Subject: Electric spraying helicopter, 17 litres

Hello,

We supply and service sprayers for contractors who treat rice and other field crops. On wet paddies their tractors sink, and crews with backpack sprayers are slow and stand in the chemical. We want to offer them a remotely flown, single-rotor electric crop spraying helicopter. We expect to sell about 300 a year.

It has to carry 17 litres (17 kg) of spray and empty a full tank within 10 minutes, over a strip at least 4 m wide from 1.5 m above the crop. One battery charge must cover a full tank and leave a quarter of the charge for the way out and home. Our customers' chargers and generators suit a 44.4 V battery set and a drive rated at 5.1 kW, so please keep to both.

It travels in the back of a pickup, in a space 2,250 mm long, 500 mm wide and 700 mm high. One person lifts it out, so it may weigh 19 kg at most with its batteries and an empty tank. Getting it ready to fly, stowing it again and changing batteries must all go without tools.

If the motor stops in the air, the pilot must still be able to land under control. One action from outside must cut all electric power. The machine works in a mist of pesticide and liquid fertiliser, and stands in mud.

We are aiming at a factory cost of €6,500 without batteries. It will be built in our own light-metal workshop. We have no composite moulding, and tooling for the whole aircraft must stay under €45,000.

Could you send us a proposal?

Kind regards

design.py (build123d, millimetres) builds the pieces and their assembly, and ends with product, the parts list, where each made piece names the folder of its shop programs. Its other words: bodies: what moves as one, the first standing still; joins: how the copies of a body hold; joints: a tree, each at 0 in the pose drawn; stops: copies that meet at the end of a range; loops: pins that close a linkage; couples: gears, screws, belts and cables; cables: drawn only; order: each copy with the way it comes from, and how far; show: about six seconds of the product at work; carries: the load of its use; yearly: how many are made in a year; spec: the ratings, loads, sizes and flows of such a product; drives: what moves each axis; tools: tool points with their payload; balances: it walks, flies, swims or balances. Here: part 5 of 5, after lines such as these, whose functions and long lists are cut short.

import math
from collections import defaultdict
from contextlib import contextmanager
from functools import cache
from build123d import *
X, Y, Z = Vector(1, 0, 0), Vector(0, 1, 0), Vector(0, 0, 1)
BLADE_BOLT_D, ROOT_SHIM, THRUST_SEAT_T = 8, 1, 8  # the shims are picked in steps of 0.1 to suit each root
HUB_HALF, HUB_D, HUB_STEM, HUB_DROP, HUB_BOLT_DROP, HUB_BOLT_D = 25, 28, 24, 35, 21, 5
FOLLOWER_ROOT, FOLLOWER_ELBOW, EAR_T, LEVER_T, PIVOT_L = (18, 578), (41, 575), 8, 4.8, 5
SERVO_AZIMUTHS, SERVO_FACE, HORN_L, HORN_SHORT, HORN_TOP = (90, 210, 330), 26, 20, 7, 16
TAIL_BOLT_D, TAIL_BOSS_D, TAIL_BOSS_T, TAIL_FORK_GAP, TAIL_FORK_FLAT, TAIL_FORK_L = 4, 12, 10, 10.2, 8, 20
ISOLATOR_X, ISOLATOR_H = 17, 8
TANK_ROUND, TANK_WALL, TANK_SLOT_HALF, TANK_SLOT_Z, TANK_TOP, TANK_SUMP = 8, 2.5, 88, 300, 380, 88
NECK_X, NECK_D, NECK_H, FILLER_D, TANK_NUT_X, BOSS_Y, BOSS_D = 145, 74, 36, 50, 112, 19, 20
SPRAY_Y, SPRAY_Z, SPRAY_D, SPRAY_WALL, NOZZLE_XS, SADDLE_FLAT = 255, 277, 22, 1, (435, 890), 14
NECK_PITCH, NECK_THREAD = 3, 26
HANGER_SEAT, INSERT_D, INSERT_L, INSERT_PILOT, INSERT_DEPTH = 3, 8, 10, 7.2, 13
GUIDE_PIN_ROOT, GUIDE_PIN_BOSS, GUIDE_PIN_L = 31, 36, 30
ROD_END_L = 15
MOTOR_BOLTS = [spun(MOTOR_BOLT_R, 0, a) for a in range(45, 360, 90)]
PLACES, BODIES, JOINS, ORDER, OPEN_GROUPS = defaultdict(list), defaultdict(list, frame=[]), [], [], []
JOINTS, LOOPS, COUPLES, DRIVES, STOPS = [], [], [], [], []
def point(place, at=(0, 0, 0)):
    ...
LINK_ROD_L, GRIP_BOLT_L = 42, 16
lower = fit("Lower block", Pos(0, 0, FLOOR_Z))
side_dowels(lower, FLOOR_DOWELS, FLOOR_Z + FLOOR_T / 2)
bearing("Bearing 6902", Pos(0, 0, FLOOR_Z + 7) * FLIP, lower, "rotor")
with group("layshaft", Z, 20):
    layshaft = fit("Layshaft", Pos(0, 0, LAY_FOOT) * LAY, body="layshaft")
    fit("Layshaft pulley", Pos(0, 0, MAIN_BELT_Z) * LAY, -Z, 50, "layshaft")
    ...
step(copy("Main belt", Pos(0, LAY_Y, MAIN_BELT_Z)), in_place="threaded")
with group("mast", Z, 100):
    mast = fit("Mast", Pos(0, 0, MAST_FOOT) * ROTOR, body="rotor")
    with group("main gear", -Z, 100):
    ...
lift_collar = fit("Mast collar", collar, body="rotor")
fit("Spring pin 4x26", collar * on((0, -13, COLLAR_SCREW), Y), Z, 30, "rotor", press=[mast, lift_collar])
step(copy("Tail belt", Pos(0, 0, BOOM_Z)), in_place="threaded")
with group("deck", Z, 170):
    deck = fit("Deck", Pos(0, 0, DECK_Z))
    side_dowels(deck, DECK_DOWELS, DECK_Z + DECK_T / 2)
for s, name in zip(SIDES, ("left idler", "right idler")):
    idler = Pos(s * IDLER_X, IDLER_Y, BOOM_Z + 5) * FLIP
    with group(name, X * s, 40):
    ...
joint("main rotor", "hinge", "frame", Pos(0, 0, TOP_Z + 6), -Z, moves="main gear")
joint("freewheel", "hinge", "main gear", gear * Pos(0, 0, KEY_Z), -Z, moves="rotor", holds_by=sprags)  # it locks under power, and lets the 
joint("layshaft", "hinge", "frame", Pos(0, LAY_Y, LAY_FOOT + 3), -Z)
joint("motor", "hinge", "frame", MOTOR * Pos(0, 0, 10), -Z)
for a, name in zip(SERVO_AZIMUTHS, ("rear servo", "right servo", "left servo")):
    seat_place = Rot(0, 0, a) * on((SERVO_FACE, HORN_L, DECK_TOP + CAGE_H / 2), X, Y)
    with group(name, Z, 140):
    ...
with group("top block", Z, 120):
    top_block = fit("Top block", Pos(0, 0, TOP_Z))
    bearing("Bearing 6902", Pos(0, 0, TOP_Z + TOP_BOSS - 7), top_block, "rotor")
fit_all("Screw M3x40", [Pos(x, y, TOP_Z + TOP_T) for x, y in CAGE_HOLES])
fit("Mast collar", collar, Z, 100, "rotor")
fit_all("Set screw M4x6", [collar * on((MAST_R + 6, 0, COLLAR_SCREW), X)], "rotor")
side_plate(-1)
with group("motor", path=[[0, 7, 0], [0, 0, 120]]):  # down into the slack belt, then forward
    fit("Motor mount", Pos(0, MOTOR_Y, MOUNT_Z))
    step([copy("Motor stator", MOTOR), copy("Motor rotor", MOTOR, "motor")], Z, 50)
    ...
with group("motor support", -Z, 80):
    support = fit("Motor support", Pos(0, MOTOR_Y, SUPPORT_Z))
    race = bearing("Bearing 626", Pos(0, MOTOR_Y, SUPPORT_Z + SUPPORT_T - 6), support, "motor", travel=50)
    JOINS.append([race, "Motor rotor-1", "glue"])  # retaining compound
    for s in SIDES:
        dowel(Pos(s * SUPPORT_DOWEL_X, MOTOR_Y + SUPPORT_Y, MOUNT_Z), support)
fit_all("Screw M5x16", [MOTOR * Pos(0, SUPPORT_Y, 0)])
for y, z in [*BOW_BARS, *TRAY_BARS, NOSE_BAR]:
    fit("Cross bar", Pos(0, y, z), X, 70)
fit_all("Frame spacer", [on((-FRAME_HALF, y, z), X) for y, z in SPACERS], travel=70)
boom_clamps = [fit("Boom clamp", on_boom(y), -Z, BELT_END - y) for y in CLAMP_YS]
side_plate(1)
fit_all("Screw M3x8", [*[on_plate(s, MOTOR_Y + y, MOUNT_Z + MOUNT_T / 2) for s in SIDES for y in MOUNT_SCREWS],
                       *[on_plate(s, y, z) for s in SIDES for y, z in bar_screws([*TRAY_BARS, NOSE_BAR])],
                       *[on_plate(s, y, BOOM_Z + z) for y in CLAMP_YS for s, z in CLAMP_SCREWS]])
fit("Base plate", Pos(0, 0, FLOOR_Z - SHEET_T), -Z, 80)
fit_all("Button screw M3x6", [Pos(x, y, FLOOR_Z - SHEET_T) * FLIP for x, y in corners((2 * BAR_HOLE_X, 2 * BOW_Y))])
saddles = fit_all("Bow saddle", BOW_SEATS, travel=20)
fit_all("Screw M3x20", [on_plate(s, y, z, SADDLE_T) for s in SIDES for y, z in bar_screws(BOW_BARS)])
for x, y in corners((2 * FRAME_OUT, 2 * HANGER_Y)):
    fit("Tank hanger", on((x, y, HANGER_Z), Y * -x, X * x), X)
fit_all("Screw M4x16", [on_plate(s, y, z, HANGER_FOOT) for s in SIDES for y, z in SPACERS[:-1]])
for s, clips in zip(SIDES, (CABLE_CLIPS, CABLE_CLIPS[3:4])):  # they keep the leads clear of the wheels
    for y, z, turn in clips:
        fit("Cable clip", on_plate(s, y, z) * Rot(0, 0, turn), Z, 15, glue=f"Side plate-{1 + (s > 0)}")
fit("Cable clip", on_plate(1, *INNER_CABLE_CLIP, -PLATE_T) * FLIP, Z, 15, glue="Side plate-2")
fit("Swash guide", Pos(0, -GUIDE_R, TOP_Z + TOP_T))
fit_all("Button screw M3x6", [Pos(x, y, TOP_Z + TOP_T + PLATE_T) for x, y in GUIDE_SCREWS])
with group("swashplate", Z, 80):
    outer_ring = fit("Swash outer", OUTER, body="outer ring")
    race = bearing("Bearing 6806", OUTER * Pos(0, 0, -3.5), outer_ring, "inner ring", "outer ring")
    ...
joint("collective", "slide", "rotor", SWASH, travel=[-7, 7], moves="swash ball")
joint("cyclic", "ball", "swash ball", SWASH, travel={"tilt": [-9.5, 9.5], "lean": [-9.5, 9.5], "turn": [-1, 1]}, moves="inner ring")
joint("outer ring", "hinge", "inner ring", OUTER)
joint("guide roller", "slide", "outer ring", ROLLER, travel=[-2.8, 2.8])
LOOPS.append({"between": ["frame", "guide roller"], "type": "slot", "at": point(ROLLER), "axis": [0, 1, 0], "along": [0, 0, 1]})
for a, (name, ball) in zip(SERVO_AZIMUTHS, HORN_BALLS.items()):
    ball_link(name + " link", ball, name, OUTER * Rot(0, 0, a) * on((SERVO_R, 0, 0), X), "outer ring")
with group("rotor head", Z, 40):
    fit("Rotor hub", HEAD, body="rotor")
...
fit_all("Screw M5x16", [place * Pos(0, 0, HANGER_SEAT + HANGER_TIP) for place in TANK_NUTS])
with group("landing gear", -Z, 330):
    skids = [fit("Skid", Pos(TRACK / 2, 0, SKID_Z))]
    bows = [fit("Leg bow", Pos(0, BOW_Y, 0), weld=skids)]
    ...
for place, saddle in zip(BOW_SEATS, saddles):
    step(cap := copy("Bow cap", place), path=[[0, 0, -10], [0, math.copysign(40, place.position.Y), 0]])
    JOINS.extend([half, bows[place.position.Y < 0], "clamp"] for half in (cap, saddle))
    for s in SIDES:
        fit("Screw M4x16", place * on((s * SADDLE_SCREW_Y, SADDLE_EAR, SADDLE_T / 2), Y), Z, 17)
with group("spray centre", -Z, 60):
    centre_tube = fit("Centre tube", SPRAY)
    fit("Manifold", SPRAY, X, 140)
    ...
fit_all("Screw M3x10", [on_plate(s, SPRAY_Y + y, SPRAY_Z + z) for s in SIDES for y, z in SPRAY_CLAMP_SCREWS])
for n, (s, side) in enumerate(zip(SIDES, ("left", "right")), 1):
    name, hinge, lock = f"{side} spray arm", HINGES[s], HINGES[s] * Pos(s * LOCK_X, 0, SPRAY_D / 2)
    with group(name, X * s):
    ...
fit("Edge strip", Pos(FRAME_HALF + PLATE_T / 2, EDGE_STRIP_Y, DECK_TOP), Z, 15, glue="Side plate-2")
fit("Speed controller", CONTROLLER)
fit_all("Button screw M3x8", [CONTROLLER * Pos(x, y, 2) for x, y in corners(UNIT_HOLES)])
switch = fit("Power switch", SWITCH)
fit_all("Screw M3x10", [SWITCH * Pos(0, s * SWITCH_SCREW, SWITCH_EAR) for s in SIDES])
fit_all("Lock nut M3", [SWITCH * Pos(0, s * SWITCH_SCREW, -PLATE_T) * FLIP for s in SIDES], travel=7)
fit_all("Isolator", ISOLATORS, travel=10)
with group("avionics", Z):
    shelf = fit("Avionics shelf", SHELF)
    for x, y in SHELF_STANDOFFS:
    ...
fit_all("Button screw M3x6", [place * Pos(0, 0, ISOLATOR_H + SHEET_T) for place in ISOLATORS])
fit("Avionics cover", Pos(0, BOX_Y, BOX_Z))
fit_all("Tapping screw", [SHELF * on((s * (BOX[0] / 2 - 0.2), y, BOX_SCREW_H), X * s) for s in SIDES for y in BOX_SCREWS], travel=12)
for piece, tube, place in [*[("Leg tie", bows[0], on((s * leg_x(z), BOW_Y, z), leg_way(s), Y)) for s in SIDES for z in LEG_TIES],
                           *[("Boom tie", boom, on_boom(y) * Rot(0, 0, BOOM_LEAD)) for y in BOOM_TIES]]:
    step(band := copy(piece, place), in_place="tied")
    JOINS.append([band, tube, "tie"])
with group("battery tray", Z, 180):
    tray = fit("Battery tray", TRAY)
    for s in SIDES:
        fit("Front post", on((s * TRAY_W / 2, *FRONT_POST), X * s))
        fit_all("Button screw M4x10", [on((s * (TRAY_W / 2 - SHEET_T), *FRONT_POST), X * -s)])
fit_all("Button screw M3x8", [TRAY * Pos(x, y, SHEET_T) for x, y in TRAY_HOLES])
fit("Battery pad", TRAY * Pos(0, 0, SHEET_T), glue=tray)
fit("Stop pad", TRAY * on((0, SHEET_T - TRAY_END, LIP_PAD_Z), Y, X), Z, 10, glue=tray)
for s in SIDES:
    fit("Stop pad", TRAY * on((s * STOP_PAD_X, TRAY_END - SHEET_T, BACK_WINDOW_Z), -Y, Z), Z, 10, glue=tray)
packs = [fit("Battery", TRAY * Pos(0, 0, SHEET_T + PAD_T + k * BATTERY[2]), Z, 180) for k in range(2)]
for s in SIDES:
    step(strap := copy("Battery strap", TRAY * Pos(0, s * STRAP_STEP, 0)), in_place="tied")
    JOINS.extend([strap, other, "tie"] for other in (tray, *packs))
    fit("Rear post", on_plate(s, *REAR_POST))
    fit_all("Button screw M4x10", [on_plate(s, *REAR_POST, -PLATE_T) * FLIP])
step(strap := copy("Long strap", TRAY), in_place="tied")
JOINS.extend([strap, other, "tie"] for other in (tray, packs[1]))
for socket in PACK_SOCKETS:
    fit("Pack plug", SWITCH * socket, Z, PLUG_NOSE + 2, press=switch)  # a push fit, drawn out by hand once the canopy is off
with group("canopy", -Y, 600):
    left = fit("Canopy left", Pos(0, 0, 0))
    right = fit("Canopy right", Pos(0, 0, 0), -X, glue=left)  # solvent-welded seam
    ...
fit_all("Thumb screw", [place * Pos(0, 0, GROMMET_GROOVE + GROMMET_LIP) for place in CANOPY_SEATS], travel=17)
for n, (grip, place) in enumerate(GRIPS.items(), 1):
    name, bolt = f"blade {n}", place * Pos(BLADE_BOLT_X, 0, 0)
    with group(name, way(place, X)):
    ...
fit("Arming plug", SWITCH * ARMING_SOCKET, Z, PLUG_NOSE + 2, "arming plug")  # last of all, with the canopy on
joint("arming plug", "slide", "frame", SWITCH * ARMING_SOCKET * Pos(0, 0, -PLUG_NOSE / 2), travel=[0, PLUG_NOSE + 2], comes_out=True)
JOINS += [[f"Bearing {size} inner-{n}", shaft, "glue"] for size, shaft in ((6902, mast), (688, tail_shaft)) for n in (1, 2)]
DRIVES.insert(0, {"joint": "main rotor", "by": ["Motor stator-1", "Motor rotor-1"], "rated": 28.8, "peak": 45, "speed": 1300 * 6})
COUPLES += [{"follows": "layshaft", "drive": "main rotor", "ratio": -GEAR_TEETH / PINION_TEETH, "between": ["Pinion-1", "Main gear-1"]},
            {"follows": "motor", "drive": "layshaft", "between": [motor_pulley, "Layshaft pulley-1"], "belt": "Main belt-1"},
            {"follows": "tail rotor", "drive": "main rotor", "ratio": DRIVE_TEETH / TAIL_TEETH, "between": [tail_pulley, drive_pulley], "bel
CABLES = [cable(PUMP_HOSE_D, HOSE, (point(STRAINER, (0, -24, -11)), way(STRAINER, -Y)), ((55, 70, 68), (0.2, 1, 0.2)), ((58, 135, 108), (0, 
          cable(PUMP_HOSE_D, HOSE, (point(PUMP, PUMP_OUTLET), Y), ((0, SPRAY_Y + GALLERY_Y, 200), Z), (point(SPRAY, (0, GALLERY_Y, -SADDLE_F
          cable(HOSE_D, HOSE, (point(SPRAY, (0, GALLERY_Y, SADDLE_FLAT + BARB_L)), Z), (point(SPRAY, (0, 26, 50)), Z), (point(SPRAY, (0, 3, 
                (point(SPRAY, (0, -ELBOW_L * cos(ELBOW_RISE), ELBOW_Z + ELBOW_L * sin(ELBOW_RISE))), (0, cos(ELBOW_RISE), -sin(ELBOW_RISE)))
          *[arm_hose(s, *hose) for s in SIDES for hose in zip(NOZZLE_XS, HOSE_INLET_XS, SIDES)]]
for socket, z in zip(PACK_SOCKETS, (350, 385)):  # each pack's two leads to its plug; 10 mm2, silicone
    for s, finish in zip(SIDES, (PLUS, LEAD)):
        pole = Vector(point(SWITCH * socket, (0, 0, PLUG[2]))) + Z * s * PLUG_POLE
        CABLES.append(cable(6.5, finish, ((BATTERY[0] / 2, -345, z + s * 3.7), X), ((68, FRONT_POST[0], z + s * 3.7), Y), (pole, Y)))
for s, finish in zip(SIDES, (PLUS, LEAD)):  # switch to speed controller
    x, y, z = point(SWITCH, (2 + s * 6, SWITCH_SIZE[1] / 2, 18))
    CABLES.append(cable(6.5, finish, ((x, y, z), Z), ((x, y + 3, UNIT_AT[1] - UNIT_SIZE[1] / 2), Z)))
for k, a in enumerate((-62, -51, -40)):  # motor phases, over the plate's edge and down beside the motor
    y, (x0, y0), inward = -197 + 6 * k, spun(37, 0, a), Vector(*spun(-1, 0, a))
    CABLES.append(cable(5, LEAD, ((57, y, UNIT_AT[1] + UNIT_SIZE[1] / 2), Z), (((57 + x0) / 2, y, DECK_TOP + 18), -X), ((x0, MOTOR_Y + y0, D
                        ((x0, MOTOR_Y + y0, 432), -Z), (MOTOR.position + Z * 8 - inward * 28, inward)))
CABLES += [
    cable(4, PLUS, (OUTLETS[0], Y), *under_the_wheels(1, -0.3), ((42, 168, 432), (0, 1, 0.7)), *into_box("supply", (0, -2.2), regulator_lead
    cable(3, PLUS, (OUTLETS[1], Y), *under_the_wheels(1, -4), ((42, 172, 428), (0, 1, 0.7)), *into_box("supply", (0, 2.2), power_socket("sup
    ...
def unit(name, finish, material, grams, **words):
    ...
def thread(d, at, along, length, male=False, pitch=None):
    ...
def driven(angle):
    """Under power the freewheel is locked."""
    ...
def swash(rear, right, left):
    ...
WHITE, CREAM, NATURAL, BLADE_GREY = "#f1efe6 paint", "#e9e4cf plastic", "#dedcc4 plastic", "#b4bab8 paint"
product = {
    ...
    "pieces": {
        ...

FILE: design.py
        "Bearing 6806 inner": unit("sealed stainless ball bearing 6806-2RS, 30 x 42 x 7", "steel", "stainless steel 420", 12.0),
        "Bearing 6806 outer": unit("sealed stainless ball bearing 6806-2RS, 30 x 42 x 7", "steel", "stainless steel 420", 12.0),
        "Bearing 6700 inner": unit("sealed stainless ball bearing 6700-2RS, 10 x 15 x 4", "steel", "stainless steel 420", 1.0),
        "Bearing 6700 outer": unit("sealed stainless ball bearing 6700-2RS, 10 x 15 x 4", "steel", "stainless steel 420", 1.0),
        "Bearing MR105 inner": unit("sealed stainless ball bearing MR105-2RS, 5 x 10 x 4", "steel", "stainless steel 420", 0.6),
        "Bearing MR105 outer": unit("sealed stainless ball bearing MR105-2RS, 5 x 10 x 4", "steel", "stainless steel 420", 0.6),
        "Idler inner": unit("sealed stainless double-row ball bearing idler 5 x 16 x 10", "steel", "stainless steel 420", 3),
        "Idler outer": unit("sealed stainless double-row ball bearing idler 5 x 16 x 10", "steel", "stainless steel 420", 7),
        "Needle washer": unit("stainless needle thrust bearing AXK0821 with two washers LS0821, 17 kN static, greased", "steel", "stainless steel 420", 6),
        "Needle race": unit("stainless needle thrust bearing AXK0821 with two washers LS0821, 17 kN static, greased", "steel", "stainless steel 420", 8),
        "Grip bolt": unit("shoulder screw 8 x 16, M6, 12.9", "steel", "steel", 13, threads=[thread(6, (0, 0, -GRIP_BOLT_L), -Z, 11, True)]),
        "Blade bolt": unit("blade bolt M8 x 42, 12.9, with a 30 mm plain shank", "steel", "steel", 22, threads=[thread(BLADE_BOLT_D, (0, 0, -30), -Z, 12, True)]),
        "Root shim": unit("stainless shim washer 8 x 24, 0.7 to 1.2 thick", "steel", "stainless steel 304", 3),
        "Tail blade bolt": unit("blade bolt M4 x 22, 12.9, with a 15 mm plain shank", "steel", "steel", 3, threads=[thread(TAIL_BOLT_D, (0, 0, -15), -Z, 7, True)]),
        "Guide screw": unit("shoulder screw 4 x 30, M3", "steel", "stainless steel 304", 4, threads=[thread(3, (0, 0, -GUIDE_PIN_L), -Z, 5, True)]),
        "Hub bolt": unit("fitted bolt M5 x 32, 12.9, with a ground 23 mm shank", "steel", "steel", 6.5, threads=[thread(HUB_BOLT_D, (0, 0, 1 - HUB_STEM), -Z, 9, True)]),
        "Thrust washer 5": unit("stainless thrust ball bearing F5-10M", "steel", "stainless steel 420", 0.4),
        "Thrust race 5": unit("stainless thrust ball bearing F5-10M", "steel", "stainless steel 420", 0.8),
        "Spindle shim": unit("shim washer 10 x 13 x 1.8", "steel", "steel", 0.75),
        "Tail shim": unit("shim washer 5 x 6.8 x 0.5", "steel", "steel", 0.06),
        "Freewheel inner": unit("sprag freewheel CSK20PP, 20 x 47 x 14, 50 N m, with two keyways", "steel", "steel", 32),
        "Freewheel outer": unit("sprag freewheel CSK20PP, 20 x 47 x 14, 50 N m, with two keyways", "steel", "steel", 78),
        "Key 6x4x12": unit("parallel key 6 x 4 x 12, DIN 6885-3", "steel", "steel C45", 2),
        "Key 3x3x14": unit("parallel key 3 x 3 x 14, DIN 6885", "steel", "steel C45", 0.9),
        "Snap ring 47": unit("circlip without lugs SB47, for a 47 mm bore", "steel", "spring steel", 3.8, flexible=True),
        "Snap ring 20": unit("circlip without lugs SW20, for a 20 mm shaft", "steel", "spring steel", 1.0, flexible=True),
        "Snap ring 30": unit("circlip without lugs SW30, for a 30 mm shaft", "steel", "spring steel", 2.6, flexible=True),
        "Snap ring 15": unit("circlip without lugs SB15, for a 15 mm bore", "steel", "spring steel", 0.4, flexible=True),
        "Snap ring 10": unit("circlip without lugs SW10, for a 10 mm shaft", "steel", "spring steel", 0.3, flexible=True),
        "Damper": unit("rotor head damper bush 10 x 18 x 10.5, 90 Shore A", "black rubber", "rubber NBR", 2),
        "Swash ball": unit("polymer spherical bearing 15 x 26 x 12, series E, bore E10", "black plastic", "PA6", 3),
        "Swash race": unit("polymer spherical bearing 15 x 26 x 12, series E, bore E10", "black plastic", "PA6", 3),
        "Rod end": unit("all-metal rod end M3 with 7 mm ball", "steel", "steel", 2.2, threads=[thread(3, (ROD_END_L, 0, 0), -X, 8)]),
        "Link ball": unit("all-metal rod end M3 with 7 mm ball", "steel", "steel", 1.2),
        "Tail link": unit("tail pitch ball link, 20 mm", "aluminium", "aluminium 7075-T6", 1),
        "Tail link ball": unit("tail pitch ball link, 20 mm", "steel", "steel", 1.2),
        "Pivot screw": unit("shoulder screw 4 x 5, M3", "steel", "stainless steel 304", 1.5, threads=[thread(3, (0, 0, -PIVOT_L), -Z, 5, True)]),
        "Pivot bush": unit("self-lubricating polymer plain bush 4 x 5.5 x 4, bore E10", "black plastic", "PA6", 0.07),
        "Tail spindle": unit("shoulder screw 5 x 20, M4, 12.9", "steel", "steel", 5, threads=[thread(4, (0, 0, -20), -Z, 5, True)]),
        "Swash servo case": unit("waterproof brushless servo 40 x 20, 8 V, 3.5 N m", "black plastic", "aluminium 6061-T6", 76),
        "Swash servo output": unit("waterproof brushless servo 40 x 20, 8 V, 3.5 N m", "steel", "steel", 3, threads=[thread(3, (0, 0, 14.5), -Z, 6.5)]),
        "Tail servo case": unit("waterproof brushless tail servo 40 x 20, 8 V, 2 N m", "black plastic", "aluminium 6061-T6", 68),
        "Tail servo output": unit("waterproof brushless tail servo 40 x 20, 8 V, 2 N m", "steel", "steel", 3, threads=[thread(3, (0, 0, 14.5), -Z, 6.5)]),
        "Servo horn": unit("aluminium servo horn, 25-tooth spline", "aluminium", "aluminium 7075-T6", 3, threads=[thread(3, (x, 0, HORN_TOP), -Z, 4.5) for x in (HORN_SHORT, HORN_L)]),
        "Motor stator": unit("brushless outrunner motor 450 rpm/V, 44.4 V, 115 A, 5.1 kW", "aluminium", "steel", 350, threads=[thread(4, (x, y, 0), Z, 10) for x, y in MOTOR_BOLTS]),
        "Motor rotor": unit("brushless outrunner motor 450 rpm/V, 44.4 V, 115 A, 5.1 kW", "black paint", "steel", 220),
        "Main belt": unit("high-power toothed belt HTD 400-5M-15, aramid cord", "black rubber", "rubber CR", 24),
        "Tail belt": unit("toothed belt HTD 5M, 9 wide, 2850 long", "black rubber", "rubber CR", 95),
        "Tail boom": unit("carbon fibre tube 40 x 38, cut to length", "#23282b plastic", "carbon fibre", 200),
        "Brace tube": unit("carbon fibre tube 8 x 6, cut to length", "#23282b plastic", "carbon fibre", 17),
        "Pushrod": unit("carbon fibre tube 5 x 3, cut to length", "#23282b plastic", "carbon fibre", 18),
        "Satellite receiver": unit("satellite receiver with compass, 5 V", "white plastic", "ABS", 45),
        "Strainer": unit("suction strainer, 50 mesh, M12 with O-ring, union nut for 8 x 6 hose", "black plastic", "PP", 14, threads=[thread(12, (0, 0, 0), Z, 10, True)]),
        "Level sensor": unit("optical liquid level sensor M12 with O-ring, 5 V", "black plastic", "PPSU", 6, threads=[thread(12, (0, 0, 0), Z, 13, True)]),
        "Filler cap": unit("vented screw cap 74 x 3 with seal", "white plastic", "PP", 38, threads=[thread(NECK_D, (0, 0, 16), Z, 18, pitch=NECK_PITCH)]),
        "Threaded insert": unit("self-tapping stainless insert M5, 8 x 10", "steel", "stainless steel 304", 2,
                                threads=[thread(5, (0, 0, 0), -Z, INSERT_L), thread(INSERT_D, (0, 0, 0), -Z, INSERT_L, True, -1)]),
        "Skid plug": unit("ribbed plug for tube 14 x 1", "black plastic", "LDPE", 1.5),
        "Pump": unit("diaphragm pump 12 V 3 A, 2 L/min at 2.5 bar, union nuts for 8 x 6 hose", "black plastic", "PP", 300),
        "Nozzle body": unit("anti-drip nozzle body with stainless M6 stem and 110 degree fan tip, 0.4 L/min", "black plastic", "PP", 18, threads=[thread(6, (0, 0, SADDLE_FLAT + 5), -Z, 8, True)]),
        "Nozzle cap": unit("anti-drip nozzle body with stainless M6 stem and 110 degree fan tip, 0.4 L/min", "#f2b81e plastic", "PP", 6),
        "Hose elbow": unit("hose elbow M6 with union nut, for 6 x 4 hose", "black plastic", "PP", 2, threads=[thread(6, (0, 0, SADDLE_FLAT), Z, 7)]),
        "Nozzle seal": unit("flat seal 3.2 x 5.8 x 2.4, FKM", "black rubber", "rubber FKM", 0.1),
        "Hose barb": unit("hose barb M5 with sealing ring and union nut, for 6 x 4 hose", "steel", "stainless steel 304", 4, threads=[thread(5, (0, 0, 0), -Z, 5, True)]),
        "Inlet barb": unit("hose barb M5 with sealing ring and union nut, for 8 x 6 hose", "steel", "stainless steel 304", 5, threads=[thread(5, (0, 0, 0), -Z, 5, True)]),
        "Spring pin 3x16": unit("slotted roll pin 3 x 16, ISO 8752", "steel", "steel", 0.6),
        "Spring pin 4x20": unit("slotted roll pin 4 x 20, ISO 8752", "steel", "steel", 1.2),
        "Spring pin 4x26": unit("slotted roll pin 4 x 26, ISO 8752", "steel", "steel", 1.6),
        "Spring pin 5x24": unit("slotted roll pin 5 x 24, ISO 8752", "steel", "steel", 2.3),
        "Blade filler": unit("filled epoxy resin, poured, sanded flush and painted", BLADE_GREY, "resin", 15),
        "Roof tape": unit("glass fibre tape 20 x 480, laid wet in methacrylate resin", "white plastic", "resin", 8),
        "Keel tape": unit("glass fibre tape 20 x 240, laid wet in methacrylate resin", "white plastic", "resin", 4),
        "Slot grommet": unit("rubber grommet strip for a 1 mm wall, cut to length", "black rubber", "rubber EPDM", 0.3),
        "Edge strip": unit("rubber grommet strip for a 2 mm wall, cut to length", "black rubber", "rubber EPDM", 0.3),
        "Cable clip": unit("self-adhesive nylon cable clip", "black plastic", "PA6", 0.7),
        "Boom tie": unit("nylon cable tie, 3.5 wide", "black plastic", "PA6", 0.5, flexible=True),
        "Leg tie": unit("nylon cable tie, 3.5 wide", "white plastic", "PA6", 0.5, flexible=True),
        "Thumb screw": unit("knurled thumb screw M4 x 16", "aluminium", "aluminium 6061-T6", 1.5, threads=[thread(4, (0, 0, 0), -Z, 16, True)]),
        "Lock pin": unit("ball lock pin 6 x 22", "steel", "stainless steel 304", 14),
        "Speed controller": unit("brushless speed controller 44.4 V 200 A with governor", "aluminium", "aluminium 6061-T6", 200),
        "Power switch": unit("sealed main switch module 44.4 V 200 A with fuse, current sensor, three keyed sockets and two fused outlets", "black plastic", "PA6 V0", 100),
        "Arming plug": unit("anti-spark arming plug 200 A", "black plastic", "PA6 V0", 18),
        "Pack plug": unit("keyed two-pole plug with 8 mm sprung contacts, 200 A", "black plastic", "PA6 V0", 14),
        "Servo regulator": unit("potted voltage regulator 44.4 V to 8 V, 25 A", "aluminium", "aluminium 6061-T6", 74),
        "Isolator": unit("rubber bobbin mount 10 x 8, M3 male and female", "black rubber", "silicone", 2, threads=[thread(3, (0, 0, 0), -Z, 6, True), thread(3, (0, 0, ISOLATOR_H), -Z, 5.5)]),
        "Cable grommet": unit("rubber grommet for a 13 mm hole", "black rubber", "rubber EPDM", 0.5),
        "Canopy grommet": unit("rubber sleeve grommet for a 9 mm hole", "black rubber", "rubber EPDM", 0.7),
        "Radio": unit("2.4 GHz receiver with telemetry, 5 V", "black plastic", "ABS", 20),
        "Battery": unit("lithium polymer battery pack 22.2 V 22 Ah with protection and thermistor", "#2a4f9c plastic", "PVC", 2500),
        "Battery strap": unit("hook-and-loop webbing strap 20 x 500", "black rubber", "fabric", 8),
        "Long strap": unit("hook-and-loop webbing strap 20 x 750", "black rubber", "fabric", 12),
    },
    "bodies": BODIES, "joins": JOINS, "joints": JOINTS, "stops": STOPS, "loops": LOOPS, "couples": COUPLES, "drives": DRIVES, "order": ORDER,
    # 44.4 V, 115 A (limited to 180 A): two packs > a keyed plug each > main switch, which links them in series through arming plug and fuse > speed controller > three phase leads > motor.
    # 44.4 V, 5 A: 7.5 A fuse in the main switch > two-core lead > servo regulator.
    # 8 V, 25 A: servo regulator > two-core lead with XT30 > flight board > a three-core lead with 10 A plug to each of the four servos (8 A together, 19 A peak).
    # 44.4 V, 1.5 A: 3 A fuse in the main switch > two-core lead > power board.
    # 12 V, 5 A: power board > its low-side switch > two-core lead > pump (3 A).
    # 8 V, 0.5 A: power board > four-core lead, with pump control and pack voltage > the flight board's logic only; the servo rail backs it up through a diode.
    # 5 V and 3.3 V, 0.5 A: flight board > its controller and sensors, and a lead each to satellite receiver, radio and level sensor.
    # Stop: the throttle lead cuts the speed controller while the servos stay live; pulling the arming plug, on the left side, cuts everything.
    "cables": CABLES,
    "balances": True,
    "tools": [{"on": "Tank-1", "at": [0, 0, 250], "payload_kg": 17}],
    "carries": [{"on": ["Tank-1"], "newtons": 167}, {"on": ["Battery tray-1"], "newtons": 150}],  # a full tank; the packs in a 3 g landing
    "show": [{"move": {**driven(180), **swash(-14, -14, -14), "tail servo": -31}, "seconds": 0.8, "steady": True},
             {"move": {**driven(450), **swash(-35, -5, -5)}, "seconds": 1.1, "steady": True},
             {"move": {**driven(720), **swash(14, 14, 14), "tail servo": 31}, "seconds": 1.1, "steady": True},
             {"move": {**driven(965), **swash(35, 5, 5), "tail servo": 0}, "seconds": 1, "steady": True},
             {"move": {**driven(1230), **swash(14, 32, -2)}, "seconds": 1.1, "steady": True},
             {"move": {**driven(1440), **swash(0, 0, 0)}, "seconds": 0.9, "steady": True}],
    "spec": {"grams": 10500 + 2 * 2500,
             "volts": 44.4, "watts": 5100,
             "flows": [{"of": "water", "bar": 0.03, "in": [NECK_X, 0, TANK_TOP + NECK_H - 5], "out": point(STRAINER, (0, -21, -11)), "bore": 4}]},
}
